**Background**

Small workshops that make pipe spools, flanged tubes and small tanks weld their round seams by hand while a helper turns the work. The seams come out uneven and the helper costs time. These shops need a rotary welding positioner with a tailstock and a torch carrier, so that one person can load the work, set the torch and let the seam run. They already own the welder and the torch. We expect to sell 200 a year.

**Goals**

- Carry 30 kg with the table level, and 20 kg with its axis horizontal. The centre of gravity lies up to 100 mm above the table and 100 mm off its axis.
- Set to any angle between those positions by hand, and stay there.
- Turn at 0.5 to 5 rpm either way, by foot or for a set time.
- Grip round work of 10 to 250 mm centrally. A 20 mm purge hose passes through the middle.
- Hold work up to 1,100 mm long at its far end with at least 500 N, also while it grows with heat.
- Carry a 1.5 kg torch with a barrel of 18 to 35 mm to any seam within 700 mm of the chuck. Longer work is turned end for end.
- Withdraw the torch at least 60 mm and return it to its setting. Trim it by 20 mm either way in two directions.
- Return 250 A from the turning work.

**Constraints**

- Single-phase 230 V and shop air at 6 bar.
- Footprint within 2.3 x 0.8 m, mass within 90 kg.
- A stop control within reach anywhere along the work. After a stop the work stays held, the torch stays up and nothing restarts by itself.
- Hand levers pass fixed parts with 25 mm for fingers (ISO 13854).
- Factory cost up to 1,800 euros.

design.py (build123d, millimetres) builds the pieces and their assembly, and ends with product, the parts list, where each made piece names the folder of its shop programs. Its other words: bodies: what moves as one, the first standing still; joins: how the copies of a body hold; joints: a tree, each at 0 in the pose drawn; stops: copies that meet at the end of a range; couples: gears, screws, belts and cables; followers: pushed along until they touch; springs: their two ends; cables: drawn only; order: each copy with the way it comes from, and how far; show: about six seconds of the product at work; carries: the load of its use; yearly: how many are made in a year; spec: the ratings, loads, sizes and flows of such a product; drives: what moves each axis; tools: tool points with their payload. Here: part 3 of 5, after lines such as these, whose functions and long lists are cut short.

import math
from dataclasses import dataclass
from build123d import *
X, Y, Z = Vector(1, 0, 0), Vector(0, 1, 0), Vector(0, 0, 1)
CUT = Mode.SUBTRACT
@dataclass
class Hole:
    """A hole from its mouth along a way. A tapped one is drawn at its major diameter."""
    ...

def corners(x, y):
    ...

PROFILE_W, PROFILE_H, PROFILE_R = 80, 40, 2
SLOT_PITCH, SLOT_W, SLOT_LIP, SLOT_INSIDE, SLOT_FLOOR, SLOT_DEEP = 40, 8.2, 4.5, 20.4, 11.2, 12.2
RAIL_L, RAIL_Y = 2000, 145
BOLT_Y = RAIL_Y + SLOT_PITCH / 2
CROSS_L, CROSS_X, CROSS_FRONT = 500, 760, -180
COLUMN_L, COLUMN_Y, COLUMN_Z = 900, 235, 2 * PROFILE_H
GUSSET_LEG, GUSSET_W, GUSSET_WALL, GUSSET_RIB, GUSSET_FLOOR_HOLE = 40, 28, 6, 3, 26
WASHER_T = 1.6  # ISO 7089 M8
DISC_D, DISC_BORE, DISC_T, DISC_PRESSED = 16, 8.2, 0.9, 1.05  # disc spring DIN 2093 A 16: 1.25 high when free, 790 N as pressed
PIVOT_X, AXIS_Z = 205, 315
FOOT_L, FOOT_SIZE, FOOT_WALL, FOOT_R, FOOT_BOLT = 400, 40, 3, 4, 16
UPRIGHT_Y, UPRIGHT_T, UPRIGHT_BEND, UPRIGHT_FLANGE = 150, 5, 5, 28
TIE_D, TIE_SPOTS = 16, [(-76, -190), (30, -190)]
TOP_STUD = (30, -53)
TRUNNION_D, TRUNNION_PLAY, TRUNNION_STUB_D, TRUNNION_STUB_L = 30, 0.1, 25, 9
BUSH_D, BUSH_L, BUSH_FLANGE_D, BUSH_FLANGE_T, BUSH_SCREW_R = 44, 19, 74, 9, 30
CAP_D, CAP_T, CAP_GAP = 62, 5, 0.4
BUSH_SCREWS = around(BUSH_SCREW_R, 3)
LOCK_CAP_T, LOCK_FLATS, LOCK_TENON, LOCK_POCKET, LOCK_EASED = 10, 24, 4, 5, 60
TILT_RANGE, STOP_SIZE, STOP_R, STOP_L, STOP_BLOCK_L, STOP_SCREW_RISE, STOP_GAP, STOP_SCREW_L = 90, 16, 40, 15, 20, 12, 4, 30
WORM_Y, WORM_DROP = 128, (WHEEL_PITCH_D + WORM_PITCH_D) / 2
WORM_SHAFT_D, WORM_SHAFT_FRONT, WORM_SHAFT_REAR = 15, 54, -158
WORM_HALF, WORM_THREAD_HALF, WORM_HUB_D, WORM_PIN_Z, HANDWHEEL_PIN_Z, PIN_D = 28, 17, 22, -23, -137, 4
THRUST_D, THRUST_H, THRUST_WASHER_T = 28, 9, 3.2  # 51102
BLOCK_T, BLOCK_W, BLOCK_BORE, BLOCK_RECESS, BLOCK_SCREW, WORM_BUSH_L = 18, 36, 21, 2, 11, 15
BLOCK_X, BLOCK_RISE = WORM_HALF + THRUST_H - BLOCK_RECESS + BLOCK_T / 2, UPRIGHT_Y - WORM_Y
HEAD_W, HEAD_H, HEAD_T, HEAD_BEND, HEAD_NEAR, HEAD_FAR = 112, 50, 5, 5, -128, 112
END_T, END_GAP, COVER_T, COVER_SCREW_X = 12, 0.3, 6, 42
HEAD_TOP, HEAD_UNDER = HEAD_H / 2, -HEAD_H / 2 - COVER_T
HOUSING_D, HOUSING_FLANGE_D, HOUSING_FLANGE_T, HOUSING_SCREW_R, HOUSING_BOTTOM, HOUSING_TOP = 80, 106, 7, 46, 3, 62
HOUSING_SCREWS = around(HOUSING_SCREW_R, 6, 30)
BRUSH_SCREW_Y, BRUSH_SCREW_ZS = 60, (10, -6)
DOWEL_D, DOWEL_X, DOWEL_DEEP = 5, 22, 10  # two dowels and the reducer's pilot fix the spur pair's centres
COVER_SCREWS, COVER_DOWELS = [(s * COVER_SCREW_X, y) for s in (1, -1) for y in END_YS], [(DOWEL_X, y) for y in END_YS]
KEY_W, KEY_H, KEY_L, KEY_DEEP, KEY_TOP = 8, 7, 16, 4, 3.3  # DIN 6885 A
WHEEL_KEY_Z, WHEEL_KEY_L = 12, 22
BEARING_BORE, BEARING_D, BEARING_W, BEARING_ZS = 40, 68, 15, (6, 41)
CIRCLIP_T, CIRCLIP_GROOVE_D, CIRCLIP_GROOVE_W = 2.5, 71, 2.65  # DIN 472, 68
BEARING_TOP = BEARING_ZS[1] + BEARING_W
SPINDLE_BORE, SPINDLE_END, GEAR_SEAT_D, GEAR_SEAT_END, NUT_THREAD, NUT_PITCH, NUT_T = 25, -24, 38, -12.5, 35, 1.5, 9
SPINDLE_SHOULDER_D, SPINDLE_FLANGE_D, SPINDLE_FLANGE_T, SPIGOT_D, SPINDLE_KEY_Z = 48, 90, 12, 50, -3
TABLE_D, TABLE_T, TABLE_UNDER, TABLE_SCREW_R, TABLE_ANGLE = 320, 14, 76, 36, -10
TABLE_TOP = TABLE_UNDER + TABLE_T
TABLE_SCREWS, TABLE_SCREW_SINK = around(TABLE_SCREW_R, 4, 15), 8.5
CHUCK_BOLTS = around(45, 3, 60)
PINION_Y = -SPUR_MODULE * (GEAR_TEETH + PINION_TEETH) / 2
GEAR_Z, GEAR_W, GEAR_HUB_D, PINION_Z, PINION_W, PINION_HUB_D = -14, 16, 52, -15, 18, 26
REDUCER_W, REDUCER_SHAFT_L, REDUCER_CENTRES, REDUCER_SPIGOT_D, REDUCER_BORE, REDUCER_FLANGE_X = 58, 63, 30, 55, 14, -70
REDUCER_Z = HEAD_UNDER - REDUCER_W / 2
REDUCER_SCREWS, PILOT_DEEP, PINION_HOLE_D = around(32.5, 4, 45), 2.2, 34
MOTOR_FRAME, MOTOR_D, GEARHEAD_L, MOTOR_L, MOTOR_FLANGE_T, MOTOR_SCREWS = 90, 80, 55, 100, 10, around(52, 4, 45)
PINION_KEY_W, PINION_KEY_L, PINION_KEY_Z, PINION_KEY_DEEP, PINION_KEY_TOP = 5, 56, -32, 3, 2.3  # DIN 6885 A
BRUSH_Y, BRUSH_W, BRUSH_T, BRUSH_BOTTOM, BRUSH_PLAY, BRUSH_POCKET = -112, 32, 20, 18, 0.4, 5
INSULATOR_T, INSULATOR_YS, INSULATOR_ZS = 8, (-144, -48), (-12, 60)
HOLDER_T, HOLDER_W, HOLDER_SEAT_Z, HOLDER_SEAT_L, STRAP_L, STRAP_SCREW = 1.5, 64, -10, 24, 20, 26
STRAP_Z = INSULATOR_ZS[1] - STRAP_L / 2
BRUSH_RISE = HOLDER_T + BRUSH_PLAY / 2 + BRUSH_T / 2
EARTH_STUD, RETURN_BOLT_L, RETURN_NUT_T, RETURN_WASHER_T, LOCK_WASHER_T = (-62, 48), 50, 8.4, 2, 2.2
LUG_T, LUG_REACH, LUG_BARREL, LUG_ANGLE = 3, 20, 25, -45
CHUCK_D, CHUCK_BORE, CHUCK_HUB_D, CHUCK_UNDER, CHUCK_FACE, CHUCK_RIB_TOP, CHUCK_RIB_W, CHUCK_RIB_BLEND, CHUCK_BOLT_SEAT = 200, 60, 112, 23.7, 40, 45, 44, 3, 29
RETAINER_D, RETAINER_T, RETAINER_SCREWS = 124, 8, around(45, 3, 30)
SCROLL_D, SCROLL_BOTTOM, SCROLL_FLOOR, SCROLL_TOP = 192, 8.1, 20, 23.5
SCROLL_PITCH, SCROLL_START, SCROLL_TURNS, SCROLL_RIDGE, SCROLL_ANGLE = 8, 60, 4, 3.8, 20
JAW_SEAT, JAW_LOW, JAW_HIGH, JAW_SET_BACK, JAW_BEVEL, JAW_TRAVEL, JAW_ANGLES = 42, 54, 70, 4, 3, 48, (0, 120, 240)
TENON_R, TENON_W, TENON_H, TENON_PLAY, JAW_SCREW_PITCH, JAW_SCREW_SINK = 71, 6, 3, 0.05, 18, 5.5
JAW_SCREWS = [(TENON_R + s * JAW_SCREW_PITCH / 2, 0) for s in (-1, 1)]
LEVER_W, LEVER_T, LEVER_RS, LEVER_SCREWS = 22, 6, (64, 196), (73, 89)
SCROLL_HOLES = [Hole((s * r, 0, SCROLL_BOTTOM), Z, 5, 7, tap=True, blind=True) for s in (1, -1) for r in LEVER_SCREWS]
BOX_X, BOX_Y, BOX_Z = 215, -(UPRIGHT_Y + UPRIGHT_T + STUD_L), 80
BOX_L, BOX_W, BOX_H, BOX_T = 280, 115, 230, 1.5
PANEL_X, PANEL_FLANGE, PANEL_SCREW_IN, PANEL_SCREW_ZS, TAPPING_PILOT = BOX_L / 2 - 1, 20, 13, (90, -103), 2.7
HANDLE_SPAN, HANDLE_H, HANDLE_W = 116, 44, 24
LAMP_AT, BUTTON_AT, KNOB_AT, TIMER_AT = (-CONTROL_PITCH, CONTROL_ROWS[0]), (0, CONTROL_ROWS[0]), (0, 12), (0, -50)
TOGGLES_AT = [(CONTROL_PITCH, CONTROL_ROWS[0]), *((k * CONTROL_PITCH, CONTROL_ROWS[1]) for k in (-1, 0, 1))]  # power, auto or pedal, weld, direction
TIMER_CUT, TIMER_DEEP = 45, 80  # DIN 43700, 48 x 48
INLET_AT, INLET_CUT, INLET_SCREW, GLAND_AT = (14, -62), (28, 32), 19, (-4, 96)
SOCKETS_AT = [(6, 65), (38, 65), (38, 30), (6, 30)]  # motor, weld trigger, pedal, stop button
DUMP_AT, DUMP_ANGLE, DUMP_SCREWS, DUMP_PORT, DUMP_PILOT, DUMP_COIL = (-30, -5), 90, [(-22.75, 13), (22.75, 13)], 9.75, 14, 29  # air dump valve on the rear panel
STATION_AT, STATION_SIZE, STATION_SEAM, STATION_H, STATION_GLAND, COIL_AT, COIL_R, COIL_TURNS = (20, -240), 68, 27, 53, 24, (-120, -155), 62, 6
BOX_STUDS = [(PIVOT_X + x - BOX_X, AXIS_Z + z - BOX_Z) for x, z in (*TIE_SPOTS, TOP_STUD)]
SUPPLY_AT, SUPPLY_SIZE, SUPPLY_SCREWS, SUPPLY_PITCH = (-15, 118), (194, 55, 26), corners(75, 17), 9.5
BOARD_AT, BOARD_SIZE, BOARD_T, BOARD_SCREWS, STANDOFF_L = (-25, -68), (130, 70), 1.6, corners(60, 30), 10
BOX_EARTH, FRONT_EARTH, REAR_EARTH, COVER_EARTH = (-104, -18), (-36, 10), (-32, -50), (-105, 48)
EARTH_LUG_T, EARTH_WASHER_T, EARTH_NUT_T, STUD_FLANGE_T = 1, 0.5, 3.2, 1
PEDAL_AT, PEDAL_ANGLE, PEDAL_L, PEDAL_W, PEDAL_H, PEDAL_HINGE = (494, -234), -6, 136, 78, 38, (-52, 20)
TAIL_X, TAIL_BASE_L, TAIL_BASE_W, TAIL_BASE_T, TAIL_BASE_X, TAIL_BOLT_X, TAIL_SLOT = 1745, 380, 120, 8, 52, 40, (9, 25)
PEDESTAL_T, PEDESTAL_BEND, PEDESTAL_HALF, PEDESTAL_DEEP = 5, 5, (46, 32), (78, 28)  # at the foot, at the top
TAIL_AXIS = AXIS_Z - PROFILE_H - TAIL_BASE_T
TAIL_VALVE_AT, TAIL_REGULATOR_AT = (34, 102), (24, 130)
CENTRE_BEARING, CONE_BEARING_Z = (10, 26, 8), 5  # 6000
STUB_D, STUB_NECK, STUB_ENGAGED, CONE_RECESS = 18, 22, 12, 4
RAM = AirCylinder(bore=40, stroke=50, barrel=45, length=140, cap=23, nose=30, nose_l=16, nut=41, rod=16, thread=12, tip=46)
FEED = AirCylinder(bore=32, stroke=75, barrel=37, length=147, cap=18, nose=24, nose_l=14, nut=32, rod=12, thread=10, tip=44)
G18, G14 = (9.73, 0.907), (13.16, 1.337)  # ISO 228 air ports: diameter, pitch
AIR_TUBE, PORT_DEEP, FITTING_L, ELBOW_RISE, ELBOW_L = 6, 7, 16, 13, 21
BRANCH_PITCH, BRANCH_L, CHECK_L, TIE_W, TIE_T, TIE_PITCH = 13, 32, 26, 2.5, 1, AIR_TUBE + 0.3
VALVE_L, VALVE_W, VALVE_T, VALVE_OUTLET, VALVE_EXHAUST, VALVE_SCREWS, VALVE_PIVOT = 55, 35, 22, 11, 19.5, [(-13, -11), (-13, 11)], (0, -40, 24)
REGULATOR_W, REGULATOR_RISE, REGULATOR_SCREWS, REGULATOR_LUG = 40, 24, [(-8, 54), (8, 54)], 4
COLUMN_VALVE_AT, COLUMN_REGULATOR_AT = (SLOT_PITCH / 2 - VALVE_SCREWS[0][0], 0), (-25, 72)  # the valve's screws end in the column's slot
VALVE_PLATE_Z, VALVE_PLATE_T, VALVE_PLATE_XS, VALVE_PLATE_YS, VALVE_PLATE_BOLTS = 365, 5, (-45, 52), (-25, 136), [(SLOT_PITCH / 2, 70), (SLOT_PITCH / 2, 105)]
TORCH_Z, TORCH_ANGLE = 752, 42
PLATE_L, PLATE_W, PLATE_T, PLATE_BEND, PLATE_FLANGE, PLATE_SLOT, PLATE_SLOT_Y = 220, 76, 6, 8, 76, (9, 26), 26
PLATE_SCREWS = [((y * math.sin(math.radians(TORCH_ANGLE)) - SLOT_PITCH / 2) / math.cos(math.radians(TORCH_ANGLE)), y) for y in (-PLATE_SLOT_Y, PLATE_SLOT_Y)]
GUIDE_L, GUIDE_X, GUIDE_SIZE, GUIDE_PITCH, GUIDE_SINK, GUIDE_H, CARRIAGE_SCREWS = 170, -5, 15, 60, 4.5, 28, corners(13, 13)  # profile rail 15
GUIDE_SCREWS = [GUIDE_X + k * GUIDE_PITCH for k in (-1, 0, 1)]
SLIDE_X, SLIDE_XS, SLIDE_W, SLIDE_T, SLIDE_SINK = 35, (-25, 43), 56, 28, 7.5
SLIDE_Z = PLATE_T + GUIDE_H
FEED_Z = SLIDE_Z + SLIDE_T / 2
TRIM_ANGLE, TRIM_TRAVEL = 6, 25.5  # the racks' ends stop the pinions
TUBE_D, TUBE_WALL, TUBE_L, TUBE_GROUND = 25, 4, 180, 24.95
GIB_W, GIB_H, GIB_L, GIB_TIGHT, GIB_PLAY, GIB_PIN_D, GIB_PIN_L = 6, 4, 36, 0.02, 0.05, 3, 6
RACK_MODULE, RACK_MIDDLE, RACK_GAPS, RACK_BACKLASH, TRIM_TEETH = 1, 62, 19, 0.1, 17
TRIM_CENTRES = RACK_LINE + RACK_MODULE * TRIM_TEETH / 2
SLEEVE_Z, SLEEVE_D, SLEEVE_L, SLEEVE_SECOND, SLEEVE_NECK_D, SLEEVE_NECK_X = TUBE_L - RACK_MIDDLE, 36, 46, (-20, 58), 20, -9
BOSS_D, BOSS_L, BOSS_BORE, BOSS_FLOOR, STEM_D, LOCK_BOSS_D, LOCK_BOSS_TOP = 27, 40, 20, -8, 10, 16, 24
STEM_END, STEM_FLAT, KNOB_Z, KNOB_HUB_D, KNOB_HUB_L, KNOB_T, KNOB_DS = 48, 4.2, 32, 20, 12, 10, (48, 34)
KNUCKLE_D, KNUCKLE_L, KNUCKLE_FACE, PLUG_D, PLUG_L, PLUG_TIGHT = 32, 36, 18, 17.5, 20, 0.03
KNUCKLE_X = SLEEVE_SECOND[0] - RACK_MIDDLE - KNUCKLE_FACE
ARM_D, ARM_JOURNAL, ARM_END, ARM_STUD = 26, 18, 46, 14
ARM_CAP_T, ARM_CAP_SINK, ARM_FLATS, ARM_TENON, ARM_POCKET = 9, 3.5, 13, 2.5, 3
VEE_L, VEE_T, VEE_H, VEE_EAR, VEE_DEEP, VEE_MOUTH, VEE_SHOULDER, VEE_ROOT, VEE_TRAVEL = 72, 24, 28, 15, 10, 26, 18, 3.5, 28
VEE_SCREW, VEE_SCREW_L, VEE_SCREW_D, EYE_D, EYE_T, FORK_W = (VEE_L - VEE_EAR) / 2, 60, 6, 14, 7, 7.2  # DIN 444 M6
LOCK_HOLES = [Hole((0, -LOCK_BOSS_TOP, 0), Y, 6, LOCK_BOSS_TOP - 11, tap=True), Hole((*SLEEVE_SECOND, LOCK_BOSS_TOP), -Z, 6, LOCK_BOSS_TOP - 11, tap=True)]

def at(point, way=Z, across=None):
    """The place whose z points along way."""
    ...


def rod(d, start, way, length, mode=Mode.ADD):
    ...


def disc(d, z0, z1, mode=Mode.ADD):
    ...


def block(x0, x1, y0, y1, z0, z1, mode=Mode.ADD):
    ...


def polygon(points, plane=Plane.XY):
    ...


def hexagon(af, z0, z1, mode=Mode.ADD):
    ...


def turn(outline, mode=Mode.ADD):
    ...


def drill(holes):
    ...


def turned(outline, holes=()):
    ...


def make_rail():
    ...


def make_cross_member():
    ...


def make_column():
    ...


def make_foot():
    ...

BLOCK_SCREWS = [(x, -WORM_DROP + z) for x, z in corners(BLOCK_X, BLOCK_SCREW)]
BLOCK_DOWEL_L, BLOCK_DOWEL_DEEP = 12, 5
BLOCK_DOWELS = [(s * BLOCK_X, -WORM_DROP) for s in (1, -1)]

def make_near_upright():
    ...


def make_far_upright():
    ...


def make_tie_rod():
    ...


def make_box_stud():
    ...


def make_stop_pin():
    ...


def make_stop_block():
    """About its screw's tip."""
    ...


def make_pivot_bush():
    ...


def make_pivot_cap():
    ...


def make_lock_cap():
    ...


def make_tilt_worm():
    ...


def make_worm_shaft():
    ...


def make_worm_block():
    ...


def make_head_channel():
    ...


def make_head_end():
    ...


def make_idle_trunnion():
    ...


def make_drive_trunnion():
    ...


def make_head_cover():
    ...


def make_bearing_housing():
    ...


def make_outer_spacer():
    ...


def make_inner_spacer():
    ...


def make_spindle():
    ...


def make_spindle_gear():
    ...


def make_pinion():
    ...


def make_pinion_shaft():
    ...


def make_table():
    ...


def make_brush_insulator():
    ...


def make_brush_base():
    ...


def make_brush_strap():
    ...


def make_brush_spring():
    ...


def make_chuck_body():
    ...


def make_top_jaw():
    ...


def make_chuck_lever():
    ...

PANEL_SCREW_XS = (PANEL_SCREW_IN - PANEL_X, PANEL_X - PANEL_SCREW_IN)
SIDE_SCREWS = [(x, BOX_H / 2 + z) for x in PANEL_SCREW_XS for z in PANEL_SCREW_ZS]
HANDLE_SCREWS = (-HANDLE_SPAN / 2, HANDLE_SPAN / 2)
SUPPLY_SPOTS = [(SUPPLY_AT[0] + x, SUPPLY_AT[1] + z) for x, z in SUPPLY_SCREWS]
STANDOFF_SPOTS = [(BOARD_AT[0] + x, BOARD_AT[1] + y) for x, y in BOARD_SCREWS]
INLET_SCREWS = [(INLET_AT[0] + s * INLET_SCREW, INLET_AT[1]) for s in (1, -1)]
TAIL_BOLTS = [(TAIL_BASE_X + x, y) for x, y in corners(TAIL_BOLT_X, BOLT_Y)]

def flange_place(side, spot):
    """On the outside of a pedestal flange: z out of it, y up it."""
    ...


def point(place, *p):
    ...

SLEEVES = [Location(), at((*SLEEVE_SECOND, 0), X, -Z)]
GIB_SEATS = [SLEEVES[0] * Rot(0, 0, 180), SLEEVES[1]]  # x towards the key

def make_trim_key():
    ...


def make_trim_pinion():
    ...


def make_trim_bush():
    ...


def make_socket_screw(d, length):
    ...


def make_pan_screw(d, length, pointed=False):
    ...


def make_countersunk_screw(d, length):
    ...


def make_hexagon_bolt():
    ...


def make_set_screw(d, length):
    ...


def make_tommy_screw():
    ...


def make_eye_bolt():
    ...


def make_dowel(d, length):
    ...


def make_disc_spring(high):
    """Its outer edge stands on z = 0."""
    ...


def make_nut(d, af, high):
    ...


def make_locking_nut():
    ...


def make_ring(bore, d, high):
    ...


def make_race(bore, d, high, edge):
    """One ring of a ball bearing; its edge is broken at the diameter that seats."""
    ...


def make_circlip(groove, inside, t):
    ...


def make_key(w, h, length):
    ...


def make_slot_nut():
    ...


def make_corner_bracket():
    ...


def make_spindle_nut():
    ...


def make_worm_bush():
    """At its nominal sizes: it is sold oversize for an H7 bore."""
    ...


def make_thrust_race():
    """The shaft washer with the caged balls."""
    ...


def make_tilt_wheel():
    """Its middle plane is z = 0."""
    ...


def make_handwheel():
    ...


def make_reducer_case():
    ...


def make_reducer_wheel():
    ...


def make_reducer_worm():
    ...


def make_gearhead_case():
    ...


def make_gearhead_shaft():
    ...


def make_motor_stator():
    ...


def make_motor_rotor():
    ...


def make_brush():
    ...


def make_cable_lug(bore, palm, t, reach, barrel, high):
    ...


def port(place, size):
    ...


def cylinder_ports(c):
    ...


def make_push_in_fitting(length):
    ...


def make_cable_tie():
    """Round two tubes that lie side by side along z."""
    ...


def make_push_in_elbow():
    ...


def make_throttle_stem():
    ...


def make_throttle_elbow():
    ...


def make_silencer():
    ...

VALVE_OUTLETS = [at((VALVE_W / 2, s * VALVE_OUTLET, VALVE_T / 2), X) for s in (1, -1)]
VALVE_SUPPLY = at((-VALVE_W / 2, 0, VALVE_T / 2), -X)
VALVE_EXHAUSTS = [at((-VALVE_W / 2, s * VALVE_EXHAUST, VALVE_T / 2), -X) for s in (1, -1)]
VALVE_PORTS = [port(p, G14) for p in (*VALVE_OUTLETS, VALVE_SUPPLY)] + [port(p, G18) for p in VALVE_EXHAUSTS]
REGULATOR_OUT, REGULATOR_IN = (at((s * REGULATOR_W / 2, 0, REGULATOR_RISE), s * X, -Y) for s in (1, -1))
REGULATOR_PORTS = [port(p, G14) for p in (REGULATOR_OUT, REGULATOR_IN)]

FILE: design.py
DUMP_OUTLET, DUMP_SUPPLY, DUMP_EXHAUST = (at((x, s * VALVE_W / 2, VALVE_T / 2), s * Y, Z) for x, s in ((0, 1), (-DUMP_PORT, -1), (DUMP_PORT, -1)))
DUMP_PORTS = [port(DUMP_OUTLET, G14), port(DUMP_SUPPLY, G14), port(DUMP_EXHAUST, G18)]
DUMP_LEAD = (VALVE_L / 2 + DUMP_PILOT + DUMP_COIL + 8, VALVE_W / 2 + 14, VALVE_T / 2)


def make_dump_valve():
    with BuildPart() as body:
        block(-VALVE_L / 2 - 5, VALVE_L / 2 + DUMP_PILOT, -VALVE_W / 2, VALVE_W / 2, 0, VALVE_T)
        chamfer(body.edges().filter_by(Axis.X), 1)
        drill(DUMP_PORTS + [Hole((x, y, VALVE_T), -Z, 4.3, VALVE_T) for x, y in DUMP_SCREWS])
    return body.part


def make_dump_coil():
    start, top = VALVE_L / 2 + DUMP_PILOT, VALVE_W / 2 - 1
    with BuildPart() as coil:
        block(start, start + DUMP_COIL, top - DUMP_COIL, top, 0.2, VALVE_T - 0.2)
        block(start + 1, start + DUMP_COIL, top, top + 26, 1, VALVE_T - 1)  # plug
        rod(15, (start + DUMP_COIL, top - DUMP_COIL / 2, VALVE_T / 2), X, 4)
        rod(16, DUMP_LEAD, -X, 8)
    return coil.part


def make_valve_body():
    with BuildPart() as body:
        block(-VALVE_W / 2, VALVE_W / 2, -VALVE_L / 2, VALVE_L / 2, 0, VALVE_T)
        chamfer(body.edges().filter_by(Axis.Y), 1)
        drill(VALVE_PORTS + [Hole((x, y, VALVE_T), -Z, 4.3, VALVE_T) for x, y in VALVE_SCREWS])
    return body.part


def make_valve_cap():
    with BuildPart() as cap:
        block(-16, 16, VALVE_L / 2, VALVE_L / 2 + 9, 0.5, VALVE_T - 0.5)
        fillet(cap.edges().filter_by(Axis.Y), 3)
    return cap.part


def make_valve_head():
    x, y, z = VALVE_PIVOT
    with BuildPart() as head:
        block(-16, 16, 2 * y + VALVE_L / 2, -VALVE_L / 2, 0.5, VALVE_T)
        rod(24, (x, y, VALVE_T), Z, 10)
        block(-3.6, 3.6, y - 3.6, y + 8, z - 5, VALVE_T + 10, CUT)
        rod(4.1, (-8, y, z), X, 16, CUT)
    return head.part


def make_valve_lever():
    with BuildPart() as lever:
        turn([(0, -3), (7, -3, 1), (7, 22), (12, 24), (15, 62, 3), (0, 64)])
        rod(4, (-7.8, 0, 0), X, 15.6)
    return lever.part

def make_regulator_body():
    a = REGULATOR_W / 2
    with BuildPart() as body:
        block(-a, a, -17, 17, REGULATOR_LUG, REGULATOR_RISE + a)
        chamfer(body.edges().filter_by(Axis.Y), 5)
        block(-15, 15, -17, REGULATOR_SCREWS[0][1] + 6, 0, REGULATOR_LUG)
        drill(REGULATOR_PORTS + [Hole((x, y, REGULATOR_LUG), -Z, 4.5, REGULATOR_LUG) for x, y in REGULATOR_SCREWS])
    return body.part


def make_regulator_knob():
    return turned([(0, 17), (30, 17), (30, 24), (27, 25), (26, 46, 2), (0, 46)])


def make_regulator_bowl():
    return turned([(0, 17), (33, 17), (31, 52), (22, 60), (8, 60), (8, 68), (0, 68)])


def make_regulator_gauge():
    return turned([(0, 0), (12, 0), (12, 4), (42, 4, 2), (42, 24, 1), (37, 24), (37, 22), (0, 22)])


# ---------------------------------------------------------------- bought electrics; panel parts lie with the panel's face on z = 0

TOGGLE_BACK, LAMP_BACK, POT_BACK, SOCKET_BACK, INLET_BACK, PLUG_END = -29, -28, -18, -14, -30, 44


def make_toggle_body():
    with BuildPart() as body:
        block(-9.5, 9.5, -14.5, 14.5, TOGGLE_BACK + 7, -BOX_T)
        disc(12, -BOX_T, 9.5)
        disc(6.4, 2, 9.5, CUT)
        with GridLocations(10.5, 9.5, 2, 3), Locations((0, 0, TOGGLE_BACK + 3.5)):
            Box(6.3, 0.8, 7)
    return body.part


def make_toggle_lever():
    with BuildPart() as lever:
        with Locations((0, 0, 6)):
            Sphere(3.2)
        add(at((0, 0, 6), (0, -0.13, 1)) * turned([(0, 0), (3.4, 0), (6, 20, 1.5), (0, 21)]))
    return lever.part


def make_pilot_lamp():
    return turned([(0, LAMP_BACK), (14, LAMP_BACK), (14, -14), (16, -14), (16, 0), (19, 0), (19, 4, 1), (14, 4), (13, 8, 2), (0, 8.5)])


def make_button_body():
    return turned([(0, LAMP_BACK), (14, LAMP_BACK), (14, -14), (16, -14), (16, 0), (20, 0), (20, 5, 1), (14, 5), (14, 1), (0, 1)])


def make_button_cap():
    return turned([(0, 1), (13.9, 1), (13.9, 9, 1), (0, 9)])


def make_potentiometer():
    with BuildPart() as pot:
        turn([(0, POT_BACK + 4), (24, POT_BACK + 4, 1), (24, -BOX_T), (8, -BOX_T), (8, 6), (6, 6), (6, -6), (0, -6)])
        with GridLocations(5, 1, 3, 1), Locations((0, 0, POT_BACK + 2)):
            Box(2.5, 0.6, 4)
    return pot.part


def make_potentiometer_shaft():
    with BuildPart() as shaft:
        disc(6, -6, 19)
        block(-3, 3, -3, -1.5, 9, 19, CUT)
    return shaft.part


def make_speed_knob():
    with BuildPart() as knob:
        turn([(14, 1), (30, 1), (30, 3), (24, 5), (22, 23, 1.5), (16, 23), (16, 22.4), (0, 22.4), (0, 19), (6, 19), (6, 7), (14, 7)])
        block(-2.8, 2.8, -3.2, -1.5, 9.5, 19)
        with PolarLocations(12.2, 12), Locations((0, 0, 15)):
            Cylinder(1.6, 17, mode=CUT)
    return knob.part


def make_knob_inlay():
    return turned([(0, 22.4), (16, 22.4), (16, 23), (0, 23)])


def make_timer():
    a = TIMER_CUT / 2 - 0.2
    with BuildPart() as timer:
        block(-a, a, -a, a, -TIMER_DEEP, 0)
        block(-24, 24, -24, 24, 0, 7)
        block(-18, 18, 4, 19, 5.5, 7, CUT)  # display
        with GridLocations(7, 1, 5, 1), Locations((0, -11, 7)):
            Box(5, 14, 4, mode=CUT)  # thumbwheels
    return timer.part


def make_timer_window():
    with BuildPart() as window:
        block(-24, 24, -24, 24, 7, 12)
        block(-22.5, 22.5, -22.5, 22.5, 7, 10.5, CUT)
    return window.part


def make_timer_clip():
    a = TIMER_CUT / 2 - 0.2
    with BuildPart() as clip:
        block(-26, 26, -26, 26, -BOX_T - 8, -BOX_T)
        block(-a, a, -a, a, -BOX_T - 8, 0, CUT)
    return clip.part


def station_shell(z0, z1):
    with BuildSketch(Plane.XY.offset(z0), mode=Mode.PRIVATE) as plan:
        RectangleRounded(STATION_SIZE, STATION_SIZE, 5)
    extrude(plan.sketch, z1 - z0, dir=Z)


STATION_LEAD = (-STATION_SIZE / 2 - STATION_GLAND, 0, STATION_SEAM / 2)


def make_stop_base():
    with BuildPart() as base:
        station_shell(0, STATION_SEAM)
        add(at(STATION_LEAD, X) * turned([(0, 0), (20, 0, 3), (20, STATION_GLAND - 4), (25, STATION_GLAND - 4), (25, STATION_GLAND), (0, STATION_GLAND)]))
    return base.part


def make_stop_body():
    with BuildPart() as lid:
        station_shell(STATION_SEAM, STATION_H)
        fillet(lid.edges().group_by(Axis.Z)[-1], 2)
        for x, y in corners(STATION_SIZE / 2 - 6.5, STATION_SIZE / 2 - 6.5):  # sunk screws
            rod(6, (x, y, STATION_H), -Z, 1.5, CUT)
        turn([(16, STATION_H), (30, STATION_H), (30, STATION_H + 11, 1.5), (16, STATION_H + 11)])
    return lid.part


def make_stop_head():
    return turned([(d, STATION_H + z, *edge) for d, z, *edge in ((0, 6), (16, 6), (16, 20), (40, 24), (40, 34, 2), (24, 38), (0, 39))])


def make_gland():
    with BuildPart() as gland:
        turn([(0, -8), (12, -8), (12, 5.5), (16.7, 5.5), (16.7, 16), (12, 22), (0, 22)])
        hexagon(15, 0, 3.5)
        disc(6.5, -8, 22, CUT)
    return gland.part


def make_socket():
    return turned([(0, SOCKET_BACK), (17, SOCKET_BACK), (17, -4), (23, -4), (23, -BOX_T), (20, -BOX_T), (20, 11), (16.5, 11), (16.5, 0), (0, 0)])


def make_plug():
    return turned([(0, 0.5), (16.3, 0.5), (16.3, 11), (20, 11), (20, 4), (24, 4, 0.5), (24, 16, 1), (19, 16), (19, 34), (14, 37), (14, PLUG_END), (0, PLUG_END)])


def make_mains_inlet():
    a, b = (v / 2 - 0.2 for v in INLET_CUT)
    with BuildPart() as inlet:
        block(-INLET_SCREW - 5, INLET_SCREW + 5, -b - 2, b + 2, 0, 3)
        fillet(inlet.edges().filter_by(Axis.Z), 8)
        block(-a, a, -b, b, INLET_BACK + 7, 0)
        extrude(polygon([(-12, -3), (12, -3), (12, 8), (7, 13), (-7, 13), (-12, 8)], Plane.XY.offset(3)), 17, dir=-Z, mode=CUT)
        block(-12, 12, -14, -6, 2, 3, CUT)  # fuse drawer
        with GridLocations(8, 1, 3, 1), Locations((0, 0, INLET_BACK + 3.5)):
            Box(0.8, 6.3, 7)
        for s in (1, -1):
            rod(3.8, (s * INLET_SCREW, 0, 0), Z, 3, CUT)
    return inlet.part


SUPPLY_HOLES = [Hole((x, y, 0), Z, 4, 4, tap=True) for x, y in SUPPLY_SCREWS]
SUPPLY_TERMINALS = {name: (8 - SUPPLY_SIZE[0] / 2, k * SUPPLY_PITCH, 18) for name, k in (("live", 2), ("neutral", 1), ("earth", 0), ("minus", -1), ("plus", -2))}


def make_power_supply():
    a, b, h = SUPPLY_SIZE[0] / 2, SUPPLY_SIZE[1] / 2, SUPPLY_SIZE[2]
    with BuildPart() as supply:
        block(-a, a, -b, b, 0, h)
        block(-a, 17 - a, -b, b, 6, h, CUT)
        block(2 - a, 14 - a, -2.5 * SUPPLY_PITCH, 2.5 * SUPPLY_PITCH, 6, 18)
        with GridLocations(12, 1, 13, 1), Locations((8, 0, h)):
            Box(5, 40, 2, mode=CUT)  # vents
        drill(SUPPLY_HOLES)
    return supply.part


HANDLE_HOLES = [Hole((x, 0, 0), Z, 6, 12, tap=True) for x in HANDLE_SCREWS]


def handle_inlay(mode=Mode.ADD):
    block(12 - HANDLE_SPAN / 2, HANDLE_SPAN / 2 - 12, -HANDLE_W / 2, HANDLE_W / 2, HANDLE_H - 3, HANDLE_H, mode)


def make_handle_cover():
    with BuildPart() as cover:
        handle_inlay()
        fillet(cover.edges().filter_by(Axis.X).group_by(Axis.Z)[-1], 2.5)
    return cover.part


def make_box_handle():
    a = HANDLE_SPAN / 2
    half = [(a + 11, 0), (a + 7, HANDLE_H - 12), (a - 6, HANDLE_H)], [(a - 18, HANDLE_H - 11), (a - 10, HANDLE_H - 19), (a - 9, 0)]
    outer, inner = ([(-x, z) for x, z in half[0]] + half[0][::-1], half[1][::-1] + [(-x, z) for x, z in half[1]])
    with BuildPart() as handle:
        extrude(polygon(outer + inner, Plane.XZ), HANDLE_W / 2, both=True)
        fillet(handle.edges().filter_by(Axis.Y).filter_by(lambda e: e.center().Z > 1), 9)
        handle_inlay(CUT)
        drill(HANDLE_HOLES)
    return handle.part


def pedal_plan(inset):
    a, b = PEDAL_L / 2 - inset, PEDAL_W / 2 - inset
    half = [(-a, b - 8), (8 - a, b), (a - 40, b), (a - 4, b - 9), (a, b - 16)]
    return half + [(x, -y) for x, y in half[::-1]]


def make_pedal_base():
    x, z = PEDAL_HINGE
    with BuildPart() as base:
        extrude(polygon(pedal_plan(0)), 3, dir=Z)
        extrude(polygon(pedal_plan(5)), 14, dir=Z)
        block(x - 9, x + 12, -20, 20, 0, z + 6)
        rod(5, (x, 1 - PEDAL_W / 2, z), Y, PEDAL_W - 2)
        rod(22, (PEDAL_L / 2, 0, 0), Z, 3)
        rod(5, (PEDAL_L / 2 + 5, 0, 0), Z, 3, CUT)
        rod(11, (-PEDAL_L / 2 - 6, 0, 9), X, 14)
    return base.part


def make_pedal():
    a, b, (x, z) = PEDAL_L / 2, PEDAL_W / 2, PEDAL_HINGE
    with BuildPart() as pedal:
        for inset, mode in ((0, Mode.ADD), (2.5, CUT)):
            with BuildPart(mode=mode):
                extrude(polygon(pedal_plan(inset), Plane.XY.offset(9 - inset)), PEDAL_H, dir=Z)
                top = PEDAL_H - inset
                extrude(polygon([(-a, 0), (a, 0), (a, top - 9), (a - 42, top), (-a, top)], Plane.XZ), b, both=True, mode=Mode.INTERSECT)
        with GridLocations(12, 12, 7, 5), Locations((-20, 0, PEDAL_H)):
            Box(6.5, 6.5, 1.6, rotation=(0, 0, 45), mode=CUT)  # tread
        for k in range(5):
            rod(2.4, (a - 36 + 7 * k, -24, PEDAL_H - 9 * (6 + 7 * k) / 42), Y, 48, CUT)
        block(x + 6, x + 42, -b, 1 - b, z - 6, z + 10, CUT)  # recess for the rating plate
        rod(5.1, (x, -b, z), Y, PEDAL_W, CUT)
        rod(14, (-a, 0, 9), X, 4, CUT)
    return pedal.part


# ---------------------------------------------------------------- places

def lifted(places, rise):
    return [place * Pos(0, 0, rise) for place in places]


def on(place, spots, z=0, way=Z):
    return [place * at((x, y, z), way) for x, y in spots]


HEAD = Pos(PIVOT_X, 0, AXIS_Z)
SPINDLE = HEAD * Rot(0, 0, TABLE_ANGLE)
CHUCK = SPINDLE * Pos(0, 0, TABLE_TOP)
SCROLL = CHUCK * Rot(0, 0, SCROLL_ANGLE)
JAWS = [CHUCK * Rot(0, 0, angle) for angle in JAW_ANGLES]
PINION = HEAD * Pos(0, PINION_Y, 0)
REDUCER = PINION * Pos(0, 0, REDUCER_Z)
MOTOR = REDUCER * at((REDUCER_FLANGE_X, REDUCER_CENTRES, 0), -X, Z)
HEAD_BACK = HEAD * at((-HEAD_W / 2, 0, 0), -X, -Y)
HOLDER = HEAD_BACK * Pos(-BRUSH_Y, 0, INSULATOR_T)
SPRING_SEAT = HOLDER * at((0, HOLDER_SEAT_Z + HOLDER_T, BRUSH_RISE), Y)
TERMINAL = HEAD_BACK * Pos(-EARTH_STUD[0], EARTH_STUD[1], INSULATOR_T)
BACK_NUT = TERMINAL * Pos(0, 0, RETURN_WASHER_T)
LUG = BACK_NUT * Location((0, 0, RETURN_NUT_T), (0, 0, LUG_ANGLE))
DRIVE_TRUNNION, IDLE_TRUNNION = HEAD * at((0, HEAD_FAR, 0), Y, Z), HEAD * at((0, HEAD_NEAR, 0), -Y, Z)
BUSHES = [HEAD * at((0, s * (UPRIGHT_Y + UPRIGHT_T), 0), s * Y, Z) for s in (-1, 1)]
CAP, LOCK_CAP = BUSHES[0] * Pos(0, 0, BUSH_FLANGE_T + CAP_GAP), BUSHES[1] * Pos(0, 0, BUSH_FLANGE_T)
STOPS = [HEAD * Rot(0, angle, 0) * at((STOP_R, STOP_SCREW_RISE - UPRIGHT_Y, s * STOP_SIZE / 2), s * Z, s * X) for angle, s in ((0, 1), (TILT_RANGE, -1))]
WORM = HEAD * at((0, WORM_Y, -WORM_DROP), X, Z)
BLOCKS = [HEAD * at((s * (BLOCK_X + BLOCK_T / 2), WORM_Y, -WORM_DROP), -s * X, s * Z) for s in (1, -1)]
THRUSTS = lifted(BLOCKS, BLOCK_T - BLOCK_RECESS)
BOX = Pos(BOX_X, BOX_Y, BOX_Z)
FRONT, REAR = (BOX * at((s * PANEL_X, -BOX_W / 2, BOX_H / 2), s * X, s * Y) for s in (1, -1))
SUPPLY = BOX * at((SUPPLY_AT[0], -BOX_T, SUPPLY_AT[1]), -Y, X)
BOARD = BOX * Pos(*BOARD_AT, STANDOFF_L)
EARTH_STUDS = [FRONT * at((*FRONT_EARTH, -BOX_T), -Z, -X), REAR * at((*REAR_EARTH, -BOX_T), -Z, -X), BOX * at((COVER_EARTH[0], BOX_T - BOX_W, COVER_EARTH[1]), Y, -X)]
EARTH_LUGS = [BOX * Location((*BOX_EARTH, BOX_T + k * (EARTH_LUG_T + EARTH_WASHER_T + EARTH_NUT_T)), (0, 0, 90 + 180 * k)) for k in (0, 1)] + lifted(EARTH_STUDS, STUD_FLANGE_T + EARTH_NUT_T)
TOGGLES = [FRONT * Pos(*spot) for spot in TOGGLES_AT]
LAMP, BUTTON, KNOB, TIMER = (FRONT * Pos(*spot) for spot in (LAMP_AT, BUTTON_AT, KNOB_AT, TIMER_AT))
GLAND, INLET, *SOCKETS = (REAR * Pos(*spot) for spot in (GLAND_AT, INLET_AT, *SOCKETS_AT))
DUMP = REAR * Location(DUMP_AT, DUMP_ANGLE)
STATION = Pos(*STATION_AT)
PEDAL = Pos(*PEDAL_AT) * Rot(0, 0, PEDAL_ANGLE)
TAIL = Pos(TAIL_X, 0, PROFILE_H + TAIL_BASE_T)
RAM_AT = TAIL * at((PEDESTAL_T, 0, TAIL_AXIS), -X, -Y)
STUB = RAM_AT * Pos(0, 0, RAM.tip - STUB_ENGAGED)
CONE = STUB * Pos(0, 0, STUB_NECK - CONE_BEARING_Z)
CENTRE_BEARINGS = [CONE * Pos(0, 0, CONE_BEARING_Z + k * CENTRE_BEARING[2]) for k in (1, 0)]
VALVE_PLATE = at((CROSS_X, COLUMN_Y + PROFILE_H, VALVE_PLATE_Z), Y, -X)
VALVES = [TAIL * flange_place(-1, TAIL_VALVE_AT), VALVE_PLATE * Pos(*COLUMN_VALVE_AT, VALVE_PLATE_T)]
REGULATORS = [TAIL * flange_place(1, TAIL_REGULATOR_AT), VALVE_PLATE * Pos(*COLUMN_REGULATOR_AT, VALVE_PLATE_T)]
TORCH = at((CROSS_X, COLUMN_Y, TORCH_Z), -Y, X) * Rot(0, 0, TORCH_ANGLE)
FEED_AT = TORCH * at((PLATE_L / 2, 0, FEED_Z), -X, -Y)
SLIDE = TORCH * Pos(SLIDE_X, 0, SLIDE_Z)
TRIM = SLIDE * Pos(0, 0, SLEEVE_Z) * Rot(0, 0, TRIM_ANGLE)
KNUCKLE = TRIM * at((KNUCKLE_X, SLEEVE_SECOND[1], 0), Y, X)
FIXED_VEE = KNUCKLE * at((0, 0, ARM_END + VEE_H), Y, X)
LOOSE_VEE = FIXED_VEE * Rot(0, 0, 180)
EYE_BOLTS = [place * at((-VEE_SCREW, VEE_EAR / 2, 0), -Y, Z) for place in (FIXED_VEE, LOOSE_VEE)]
ARM_CAP = KNUCKLE * at((0, 0, -KNUCKLE_L / 2), -Z, X)
SWIVEL_SPRINGS = [ARM_CAP * at((0, 0, ARM_CAP_T - ARM_CAP_SINK + DISC_PRESSED), s * Z) for s in (-1, 1)]
GIBS = [TRIM * seat for seat in GIB_SEATS]
TUBES = [TRIM * place * at((0, 0, -s * RACK_MIDDLE), s * Z, Y) for place, s in zip(SLEEVES, (-1, 1))]
TRIM_PINIONS = [TRIM * place * at((0, TRIM_CENTRES, 0), X, -Y) for place in SLEEVES]
THROTTLES = [RAM_AT * p for p in cylinder_ports(RAM)] + [FEED_AT * p * Rot(0, 0, a) for p, a in zip(cylinder_ports(FEED), (40, -40))]
FITTINGS = [VALVES[0] * p for p in VALVE_OUTLETS] + [REGULATORS[0] * REGULATOR_OUT] + [VALVES[1] * p for p in VALVE_OUTLETS] + [DUMP * DUMP_SUPPLY]
ELBOWS = [REGULATORS[1] * REGULATOR_OUT] + [regulator * REGULATOR_IN for regulator in REGULATORS]
CHECKS, BRANCH = [valve * VALVE_SUPPLY for valve in VALVES], DUMP * DUMP_OUTLET  # a non-return valve in each supply fitting
SILENCERS = [valve * p for valve in VALVES for p in VALVE_EXHAUSTS] + [DUMP * DUMP_EXHAUST]
TIES = [at(spot, way, Vector(way).cross(X)) for spot, way in (((1962, -18, 285), (1, -2, -5)), ((1918, -54, 170), (-8, -2, -5)), ((839, 295, 672), (-8, 1, -5)))]
GUSSETS = ([at((CROSS_X + s * PROFILE_W / 2, y, PROFILE_H), Z, s * X) for s in (-1, 1) for y in (-BOLT_Y, BOLT_Y)]
           + [at((CROSS_X + x, COLUMN_Y + PROFILE_H * (s > 0), COLUMN_Z), Z, s * Y) for s in (-1, 1) for x in (-SLOT_PITCH / 2, SLOT_PITCH / 2)])

# Bolted spots on the profiles' faces, x along the slot
FOOT_FIXES = [Pos(FOOT_L / 2 + x, y, PROFILE_H) for x, y in corners(FOOT_L / 2 - FOOT_BOLT, BOLT_Y)]
TAIL_FIXES = [Pos(TAIL_X + x, y, PROFILE_H) for x, y in TAIL_BOLTS]
FLOOR_FIXES = [g * Pos(GUSSET_FLOOR_HOLE, 0, 0) for g in GUSSETS]
WALL_FIXES = [g * at((0, 0, PROFILE_H / 2), X, Y if k < 4 else Z) for k, g in enumerate(GUSSETS)]
VALVE_FIXES = [VALVE_PLATE * at((x, y, 0), Z, Y) for x, y in VALVE_PLATE_BOLTS]
TORCH_FIXES = [at(point(TORCH, x, y, 0), -Y, Z) for x, y in PLATE_SCREWS]

# Screws and nuts by name: z points the way each comes from
FASTENERS = {
    "Foot washer": lifted(FOOT_FIXES, FOOT_WALL),
    "Foot screw": lifted(FOOT_FIXES, FOOT_WALL + WASHER_T),
    "Tailstock washer": lifted(TAIL_FIXES, TAIL_BASE_T),
    "Tailstock screw": lifted(TAIL_FIXES, TAIL_BASE_T + WASHER_T),
    "Bracket floor washer": lifted(FLOOR_FIXES, GUSSET_WALL),
    "Bracket floor screw": lifted(FLOOR_FIXES, GUSSET_WALL + WASHER_T),
    "Bracket wall washer": lifted(WALL_FIXES, GUSSET_WALL),
    "Bracket wall screw": lifted(WALL_FIXES, GUSSET_WALL + WASHER_T),
    "Valve plate screw": lifted(VALVE_FIXES, VALVE_PLATE_T),
    "Torch plate washer": lifted(TORCH_FIXES, PLATE_T),
    "Torch plate screw": lifted(TORCH_FIXES, PLATE_T + WASHER_T),
    "Tie rod screw": [HEAD * at((x, UPRIGHT_Y + UPRIGHT_T, z), Y) for x, z in TIE_SPOTS],
    "Box stud": [HEAD * at((x, -UPRIGHT_Y - UPRIGHT_T, z), -Y) for x, z in (*TIE_SPOTS, TOP_STUD)],
    "Stud nut": [HEAD * at((TOP_STUD[0], -UPRIGHT_Y, TOP_STUD[1]), Y)],
    "Bush screw": [p for bush in BUSHES for p in on(bush, BUSH_SCREWS, -UPRIGHT_T, -Z)],
    "Lock spring": [LOCK_CAP * Pos(0, 0, LOCK_CAP_T + k * DISC_T) for k in (0, 1)],
    "Cap screw": [CAP * Pos(0, 0, CAP_T), LOCK_CAP * Pos(0, 0, LOCK_CAP_T + 2 * DISC_T)],
    "Stop screw": lifted(STOPS, STOP_SCREW_L),
    "Stop nut": lifted(STOPS, STOP_GAP + STOP_SIZE),
    "Block screw": [HEAD * at((x, UPRIGHT_Y + UPRIGHT_T, z), Y) for x, z in BLOCK_SCREWS],
    "Block dowel": [HEAD * at((x, UPRIGHT_Y - BLOCK_DOWEL_DEEP, z), Y) for x, z in BLOCK_DOWELS],
    "Housing screw": on(HEAD, HOUSING_SCREWS, HEAD_TOP + HOUSING_FLANGE_T),
    "Cover dowel": on(HEAD, COVER_DOWELS, DOWEL_DEEP - HEAD_H / 2, -Z),
    "Cover screw": on(HEAD, COVER_SCREWS, HEAD_UNDER, -Z),
    "Reducer screw": on(PINION, REDUCER_SCREWS, -HEAD_H / 2),
    "Motor screw": on(MOTOR, MOTOR_SCREWS, GEARHEAD_L + MOTOR_FLANGE_T),
    "Pinion washer": on(REDUCER, [(0, 0)], -REDUCER_SHAFT_L / 2, -Z),
    "Pinion nut": on(REDUCER, [(0, 0)], -REDUCER_SHAFT_L / 2 - 2, -Z),
    "Table screw": on(CHUCK, TABLE_SCREWS, -TABLE_SCREW_SINK),
    "Chuck bolt": on(CHUCK, CHUCK_BOLTS, CHUCK_BOLT_SEAT),
    "Retainer screw": on(CHUCK, RETAINER_SCREWS, 0, -Z),
    "Lever screw": on(SCROLL, [hole.at[:2] for hole in SCROLL_HOLES], SCROLL_BOTTOM - LEVER_T, -Z),
    "Jaw screw": [p for place in JAWS for p in on(place, JAW_SCREWS, JAW_LOW - JAW_SCREW_SINK)],
    "Insulator screw": on(HEAD_BACK, [(BRUSH_SCREW_Y, z) for z in BRUSH_SCREW_ZS], INSULATOR_T),
    "Strap screw": on(HOLDER, [(s * STRAP_SCREW, STRAP_Z) for s in (1, -1)], 2 * HOLDER_T),
    "Spring pilot": [SPRING_SEAT],
    "Spring pilot nut": on(SPRING_SEAT, [(0, 0)], -HOLDER_T, -Z),
    "Return washer": on(TERMINAL, [(0, 0)], -INSULATOR_T, -Z) + [TERMINAL],
    "Return bolt": on(TERMINAL, [(0, 0)], -INSULATOR_T - RETURN_WASHER_T, -Z),
    "Return nut": [BACK_NUT * Pos(0, 0, z) for z in (0, RETURN_NUT_T + LUG_T, 2 * RETURN_NUT_T + LUG_T + LOCK_WASHER_T)],
    "Return lock washer": [BACK_NUT * Pos(0, 0, 2 * RETURN_NUT_T + LUG_T)],
    "Box screw": [BOX * at((x, -BOX_T, z), -Y) for x, z in BOX_STUDS],
    "Supply screw": [BOX * at((x, 0, z), Y) for x, z in SUPPLY_SPOTS],
    "Standoff": on(BOX, STANDOFF_SPOTS),
    "Board screw": on(BOARD, BOARD_SCREWS, BOARD_T),
    "Earth screw": on(BOX, [BOX_EARTH], 0, -Z),
    "Earth stud": EARTH_STUDS,
    "Earth stud nut": lifted(EARTH_STUDS, STUD_FLANGE_T),
    "Earth lug": EARTH_LUGS,
    "Earth washer": lifted(EARTH_LUGS, EARTH_LUG_T),
    "Earth nut": lifted(EARTH_LUGS, EARTH_LUG_T + EARTH_WASHER_T),
    "Panel screw": [BOX * at((x, 0, z), Y) for x, z in SIDE_SCREWS] + on(BOX, [(x, -BOX_W / 2) for x in PANEL_SCREW_XS], 0, -Z),
    "Box cover screw": [BOX * at((x, -BOX_W, z), -Y) for x, z in SIDE_SCREWS] + on(BOX, [(x, -BOX_W / 2) for x in PANEL_SCREW_XS], BOX_H),
    "Inlet screw": on(REAR, INLET_SCREWS, 3),
    "Handle screw": on(BOX, [(x, -BOX_W / 2) for x in HANDLE_SCREWS], BOX_H - BOX_T, -Z),
    "Toggle nut": TOGGLES,
    "Lamp nut": [p * at((0, 0, -BOX_T), -Z) for p in (LAMP, BUTTON)],
    "Potentiometer nut": [KNOB],
    "Gland": [GLAND],
    "Gland nut": on(GLAND, [(0, 0)], -BOX_T, -Z),
    "Dump valve screw": on(DUMP, DUMP_SCREWS, VALVE_T),
    "Dump valve nut": on(DUMP, DUMP_SCREWS, -BOX_T, -Z),
    "Socket nut": SOCKETS,
    "Valve screw": [p for valve in VALVES for p in on(valve, VALVE_SCREWS, VALVE_T)],
    "Regulator screw": [p for regulator in REGULATORS for p in on(regulator, REGULATOR_SCREWS, REGULATOR_LUG)],
    "Push-in fitting": FITTINGS,
    "Push-in elbow": ELBOWS,
    "Push-in branch": [BRANCH],
    "Check fitting": CHECKS,
    "Silencer": SILENCERS,
    "Ram nose nut": [RAM_AT * Pos(0, 0, PEDESTAL_T)],
    "Ram lock nut": [STUB * Pos(0, 0, -6)],
    "Feed nose nut": [FEED_AT * Pos(0, 0, PLATE_T)],
    "Feed lock nut": [SLIDE * at((SLIDE_XS[1] + 5, 0, SLIDE_T / 2), -X, Y)],
    "Guide screw": on(TORCH, [(x, 0) for x in GUIDE_SCREWS], PLATE_T + GUIDE_SIZE - GUIDE_SINK),
    "Carriage screw": on(SLIDE, CARRIAGE_SCREWS, SLIDE_T - SLIDE_SINK),
    "Tube screw": [SLIDE * at((0, TUBE_GROUND / 2 + 20, SLIDE_T / 2), Y)],
    "Lock screw": [TRIM * at(Vector(hole.at) + hole.way * (LOCK_BOSS_TOP - TUBE_GROUND / 2 - 16), -hole.way, X) for hole in LOCK_HOLES],
    "Knob screw": [p * at((STEM_FLAT + 6, 0, KNOB_Z + KNOB_HUB_L / 2), X) for p in TRIM_PINIONS],
    "Key pin": [p * at((SLEEVE_D / 2 - 0.2 - GIB_PIN_L, 0, 0), X) for p in GIBS],
    "Arm screw": lifted(SWIVEL_SPRINGS[1:], DISC_PRESSED),
    "Vee pin": [place * Pos(-VEE_SCREW, VEE_EAR / 2, -VEE_T / 2) for place in (FIXED_VEE, LOOSE_VEE)],
    "Clamp nut": lifted(EYE_BOLTS, 1.5 * VEE_EAR),
}

if __name__ == "__main__":
    F = FASTENERS
    rail, foot, tie_rod, box_stud, bush, stop_block = make_rail(), make_foot(), make_tie_rod(), make_box_stud(), make_pivot_bush(), make_stop_block()
    top_jaw, trim_key, eye_bolt, elbow, cable_tie = make_top_jaw(), make_trim_key(), make_eye_bolt(), make_push_in_elbow(), make_cable_tie()
    head_end, worm_block, worm_bush, lever = make_head_end(), make_worm_block(), make_worm_bush(), make_chuck_lever()
    trim_pinion, trim_bush, earth_lug = make_trim_pinion(), make_trim_bush(), make_cable_lug(4.3, 8, EARTH_LUG_T, 10, 6, 9)
    slot_nut, gusset, washer, key = make_slot_nut(), make_corner_bracket(), make_ring(8.4, 16, WASHER_T), make_key(KEY_W, KEY_H, KEY_L)
    m4x8, m4x16, m4x25, m4x30 = (make_socket_screw(4, length) for length in (8, 16, 25, 30))
    m5x12, m5x16, nut4 = make_socket_screw(5, 12), make_socket_screw(5, 16), make_nut(4, 7, EARTH_NUT_T)
    m6x10, m6x12, m6x16, m6x75 = make_socket_screw(6, 10), make_socket_screw(6, 12), make_socket_screw(6, 16), make_socket_screw(6, 75)
    m8x12, m8x16, m8x18, m8x20, m8x40 = (make_socket_screw(8, length) for length in (12, 16, 18, 20, 40))
    pan3x6, pan4x5, tapping = make_pan_screw(3, 6), make_pan_screw(4, 5), make_pan_screw(3.5, 9.5, pointed=True)
    sunk5x12, sunk5x16, set_screw, lock_screw = make_countersunk_screw(5, 12), make_countersunk_screw(5, 16), make_set_screw(5, 6), make_tommy_screw()
    nut10, toggle_nut, lamp_nut, socket_nut, standoff = make_nut(10, 16, RETURN_NUT_T), make_nut(12, 15, 2.5), make_nut(16, 19, 2.5), make_nut(20, 23, 2.5), make_ring(3, 4.2, STANDOFF_L)
    spindle_inner, spindle_outer = make_race(BEARING_BORE, 52, BEARING_W, (0.7, 0.1)), make_race(52.5, BEARING_D, BEARING_W, (0.1, 0.7))
    centre_inner, centre_outer = make_race(CENTRE_BEARING[0], 15.1, CENTRE_BEARING[2], (0.3, 0.1)), make_race(15.7, *CENTRE_BEARING[1:], (0.1, 0.3))
    toggle_body, toggle_lever, socket, plug = make_toggle_body(), make_toggle_lever(), make_socket(), make_plug()

    fitting, check_fitting, silencer, throttle_stem, throttle_elbow = make_push_in_fitting(FITTING_L), make_push_in_fitting(CHECK_L), make_silencer(), make_throttle_stem(), make_throttle_elbow()
    valve_body, valve_cap, valve_head, valve_lever = make_valve_body(), make_valve_cap(), make_valve_head(), make_valve_lever()
    regulator_body, regulator_knob, regulator_bowl, regulator_gauge = make_regulator_body(), make_regulator_knob(), make_regulator_bowl(), make_regulator_gauge()
    assembly = Compound(children=[
        *[at((0, s * RAIL_Y, PROFILE_H / 2), X, Y) * rail for s in (-1, 1)],  # Rail
        at((CROSS_X, CROSS_FRONT, 1.5 * PROFILE_H), Y, X) * make_cross_member(),  # Cross member-1
        Pos(CROSS_X, COLUMN_Y + PROFILE_H / 2, COLUMN_Z) * make_column(),  # Column-1
        *[p * gusset for p in GUSSETS],  # Corner bracket
        *[p * slot_nut for p in lifted(FOOT_FIXES + TAIL_FIXES + FLOOR_FIXES + WALL_FIXES + VALVE_FIXES + TORCH_FIXES, -SLOT_LIP)],  # Slot nut
        *[p * washer for p in F["Bracket floor washer"]],  # Bracket floor washer
        *[p * m8x18 for p in F["Bracket floor screw"]],  # Bracket floor screw
        *[p * washer for p in F["Bracket wall washer"]],  # Bracket wall washer
        *[p * m8x18 for p in F["Bracket wall screw"]],  # Bracket wall screw
        *[Pos(FOOT_L / 2, s * BOLT_Y, PROFILE_H) * foot for s in (-1, 1)],  # Foot
        *[p * washer for p in F["Foot washer"]],  # Foot washer
        *[p * m8x16 for p in F["Foot screw"]],  # Foot screw
        HEAD * Pos(0, -UPRIGHT_Y, 0) * make_near_upright(),  # Near upright-1
        HEAD * Pos(0, UPRIGHT_Y, 0) * make_far_upright(),  # Far upright-1
        *[p * stop_block for p in STOPS],  # Stop block
        *[p * make_set_screw(8, STOP_SCREW_L) for p in F["Stop screw"]],  # Stop screw
        *[p * make_nut(8, 13, 4) for p in F["Stop nut"]],  # Stop nut
        HEAD * at((STOP_R, HEAD_NEAR, 0), -Y, X) * make_stop_pin(),  # Stop pin-1
        *[HEAD * at((x, 0, z), Y) * tie_rod for x, z in TIE_SPOTS],  # Tie rod
        *[p * m8x20 for p in F["Tie rod screw"]],  # Tie rod screw
        *[p * box_stud for p in F["Box stud"]],  # Box stud
        F["Stud nut"][0] * make_nut(8, 13, 6.8),  # Stud nut-1
        *[p * bush for p in BUSHES],  # Pivot bush
        *[p * m6x12 for p in F["Bush screw"]],  # Bush screw
        CAP * make_pivot_cap(),  # Pivot cap-1
        LOCK_CAP * make_lock_cap(),  # Lock cap-1
        *[p * make_disc_spring(DISC_T) for p in F["Lock spring"]],  # Lock spring
        *[p * m8x20 for p in F["Cap screw"]],  # Cap screw
        *[p * worm_block for p in BLOCKS],  # Worm block
        *[p * worm_bush for p in lifted(BLOCKS, (BLOCK_T - BLOCK_RECESS - WORM_BUSH_L) / 2)],  # Worm bush
        *[p * make_ring(WORM_SHAFT_D + 1, THRUST_D, THRUST_WASHER_T) for p in THRUSTS],  # Thrust washer
        *[p * make_thrust_race() for p in THRUSTS],  # Thrust race
        *[p * m6x12 for p in F["Block screw"]],  # Block screw
        *[p * make_dowel(DOWEL_D, BLOCK_DOWEL_L) for p in F["Block dowel"]],  # Block dowel
        WORM * make_worm_shaft(),  # Worm shaft-1
        WORM * make_tilt_worm(),  # Tilt worm-1
        WORM * at((0, -10, WORM_PIN_Z), Y) * make_ring(2.4, PIN_D, 20),  # Worm pin-1
        WORM * make_handwheel(),  # Handwheel-1
        WORM * at((0, -15, HANDWHEEL_PIN_Z), Y) * make_ring(2.4, PIN_D, 30),  # Handwheel pin-1
        HEAD * make_head_channel(),  # Head channel-1
        *[HEAD * at((0, y, 0), -Y, X) * head_end for y in (HEAD_FAR, HEAD_NEAR + END_T)],  # Head end
        DRIVE_TRUNNION * make_drive_trunnion(),  # Drive trunnion-1
        IDLE_TRUNNION * make_idle_trunnion(),  # Idle trunnion-1
        DRIVE_TRUNNION * Pos(0, 0, WORM_Y - HEAD_FAR) * make_tilt_wheel(),  # Tilt wheel-1
        DRIVE_TRUNNION * Pos(TRUNNION_D / 2 - KEY_DEEP, 0, WHEEL_KEY_Z) * make_key(KEY_W, KEY_H, WHEEL_KEY_L),  # Wheel key-1
        HEAD * Pos(0, 0, HEAD_UNDER) * make_head_cover(),  # Head cover-1
        *[p * make_dowel(DOWEL_D, DOWEL_DEEP + COVER_T) for p in F["Cover dowel"]],  # Cover dowel
        *[p * m6x16 for p in F["Cover screw"]],  # Cover screw
        HEAD * make_bearing_housing(),  # Bearing housing-1
        *[p * m5x12 for p in F["Housing screw"]],  # Housing screw
        *[HEAD * Pos(0, 0, z) * spindle_outer for z in BEARING_ZS],  # Spindle bearing outer ring
        *[HEAD * Pos(0, 0, z) * spindle_inner for z in BEARING_ZS],  # Spindle bearing inner ring
        HEAD * Pos(0, 0, BEARING_ZS[0] + BEARING_W) * make_outer_spacer(),  # Outer spacer-1
        HEAD * Pos(0, 0, BEARING_ZS[0] + BEARING_W) * make_inner_spacer(),  # Inner spacer-1
        HEAD * Pos(0, 0, BEARING_TOP) * make_circlip(CIRCLIP_GROOVE_D, 61, CIRCLIP_T),  # Housing circlip-1
        SPINDLE * make_spindle(),  # Spindle-1
        SPINDLE * Pos(GEAR_SEAT_D / 2 - KEY_DEEP, 0, SPINDLE_KEY_Z) * key,  # Spindle key-1
        SPINDLE * make_spindle_gear(),  # Spindle gear-1
        SPINDLE * Pos(0, 0, GEAR_Z - NUT_T) * make_spindle_nut(),  # Spindle nut-1
        SPINDLE * Pos(0, 0, TABLE_UNDER) * make_table(),  # Table-1
        *[p * m8x16 for p in F["Table screw"]],  # Table screw
        PINION * make_pinion(),  # Pinion-1
        PINION * make_pinion_shaft(),  # Pinion shaft-1
        PINION * Pos(REDUCER_BORE / 2 - PINION_KEY_DEEP, 0, PINION_KEY_Z) * make_key(PINION_KEY_W, PINION_KEY_W, PINION_KEY_L),  # Pinion key-1
        F["Pinion washer"][0] * make_ring(10.5, 20, 2),  # Pinion washer-1
        F["Pinion nut"][0] * make_locking_nut(),  # Pinion nut-1
        REDUCER * make_reducer_case(),  # Reducer case-1
        REDUCER * make_reducer_wheel(),  # Reducer wheel-1
        MOTOR * make_reducer_worm(),  # Reducer worm-1
        *[p * m6x16 for p in F["Reducer screw"]],  # Reducer screw
        MOTOR * make_gearhead_case(),  # Gearhead case-1
        MOTOR * make_gearhead_shaft(),  # Gearhead shaft-1
        MOTOR * Pos(3.5, 0, -14) * make_key(4, 4, 18),  # Gearhead key-1
        MOTOR * make_motor_stator(),  # Motor stator-1
        MOTOR * make_motor_rotor(),  # Motor rotor-1
        *[p * m6x75 for p in F["Motor screw"]],  # Motor screw
        HEAD_BACK * make_brush_insulator(),  # Brush insulator-1
        *[p * m5x16 for p in F["Insulator screw"]],  # Insulator screw
        HOLDER * make_brush_base(),  # Brush base-1
        HOLDER * Pos(0, STRAP_Z, HOLDER_T) * make_brush_strap(),  # Brush strap-1
        *[p * make_socket_screw(4, 12) for p in F["Strap screw"]],  # Strap screw
        HOLDER * Pos(0, 0, BRUSH_RISE) * make_brush(),  # Brush-1
        SPRING_SEAT * make_brush_spring(),  # Brush spring-1
        F["Spring pilot"][0] * m6x10,  # Spring pilot-1
        F["Spring pilot nut"][0] * make_nut(6, 10, 5.2),  # Spring pilot nut-1
        *[p * make_ring(10.5, 20, RETURN_WASHER_T) for p in F["Return washer"]],  # Return washer
        F["Return bolt"][0] * make_hexagon_bolt(),  # Return bolt-1
        LUG * make_cable_lug(10.5, 22, LUG_T, LUG_REACH, 14, LUG_BARREL),  # Return lug-1
        *[p * nut10 for p in F["Return nut"]],  # Return nut
        F["Return lock washer"][0] * make_circlip(18.1, 10.2, LOCK_WASHER_T),  # Return lock washer-1
        CHUCK * make_chuck_body(),  # Chuck body-1
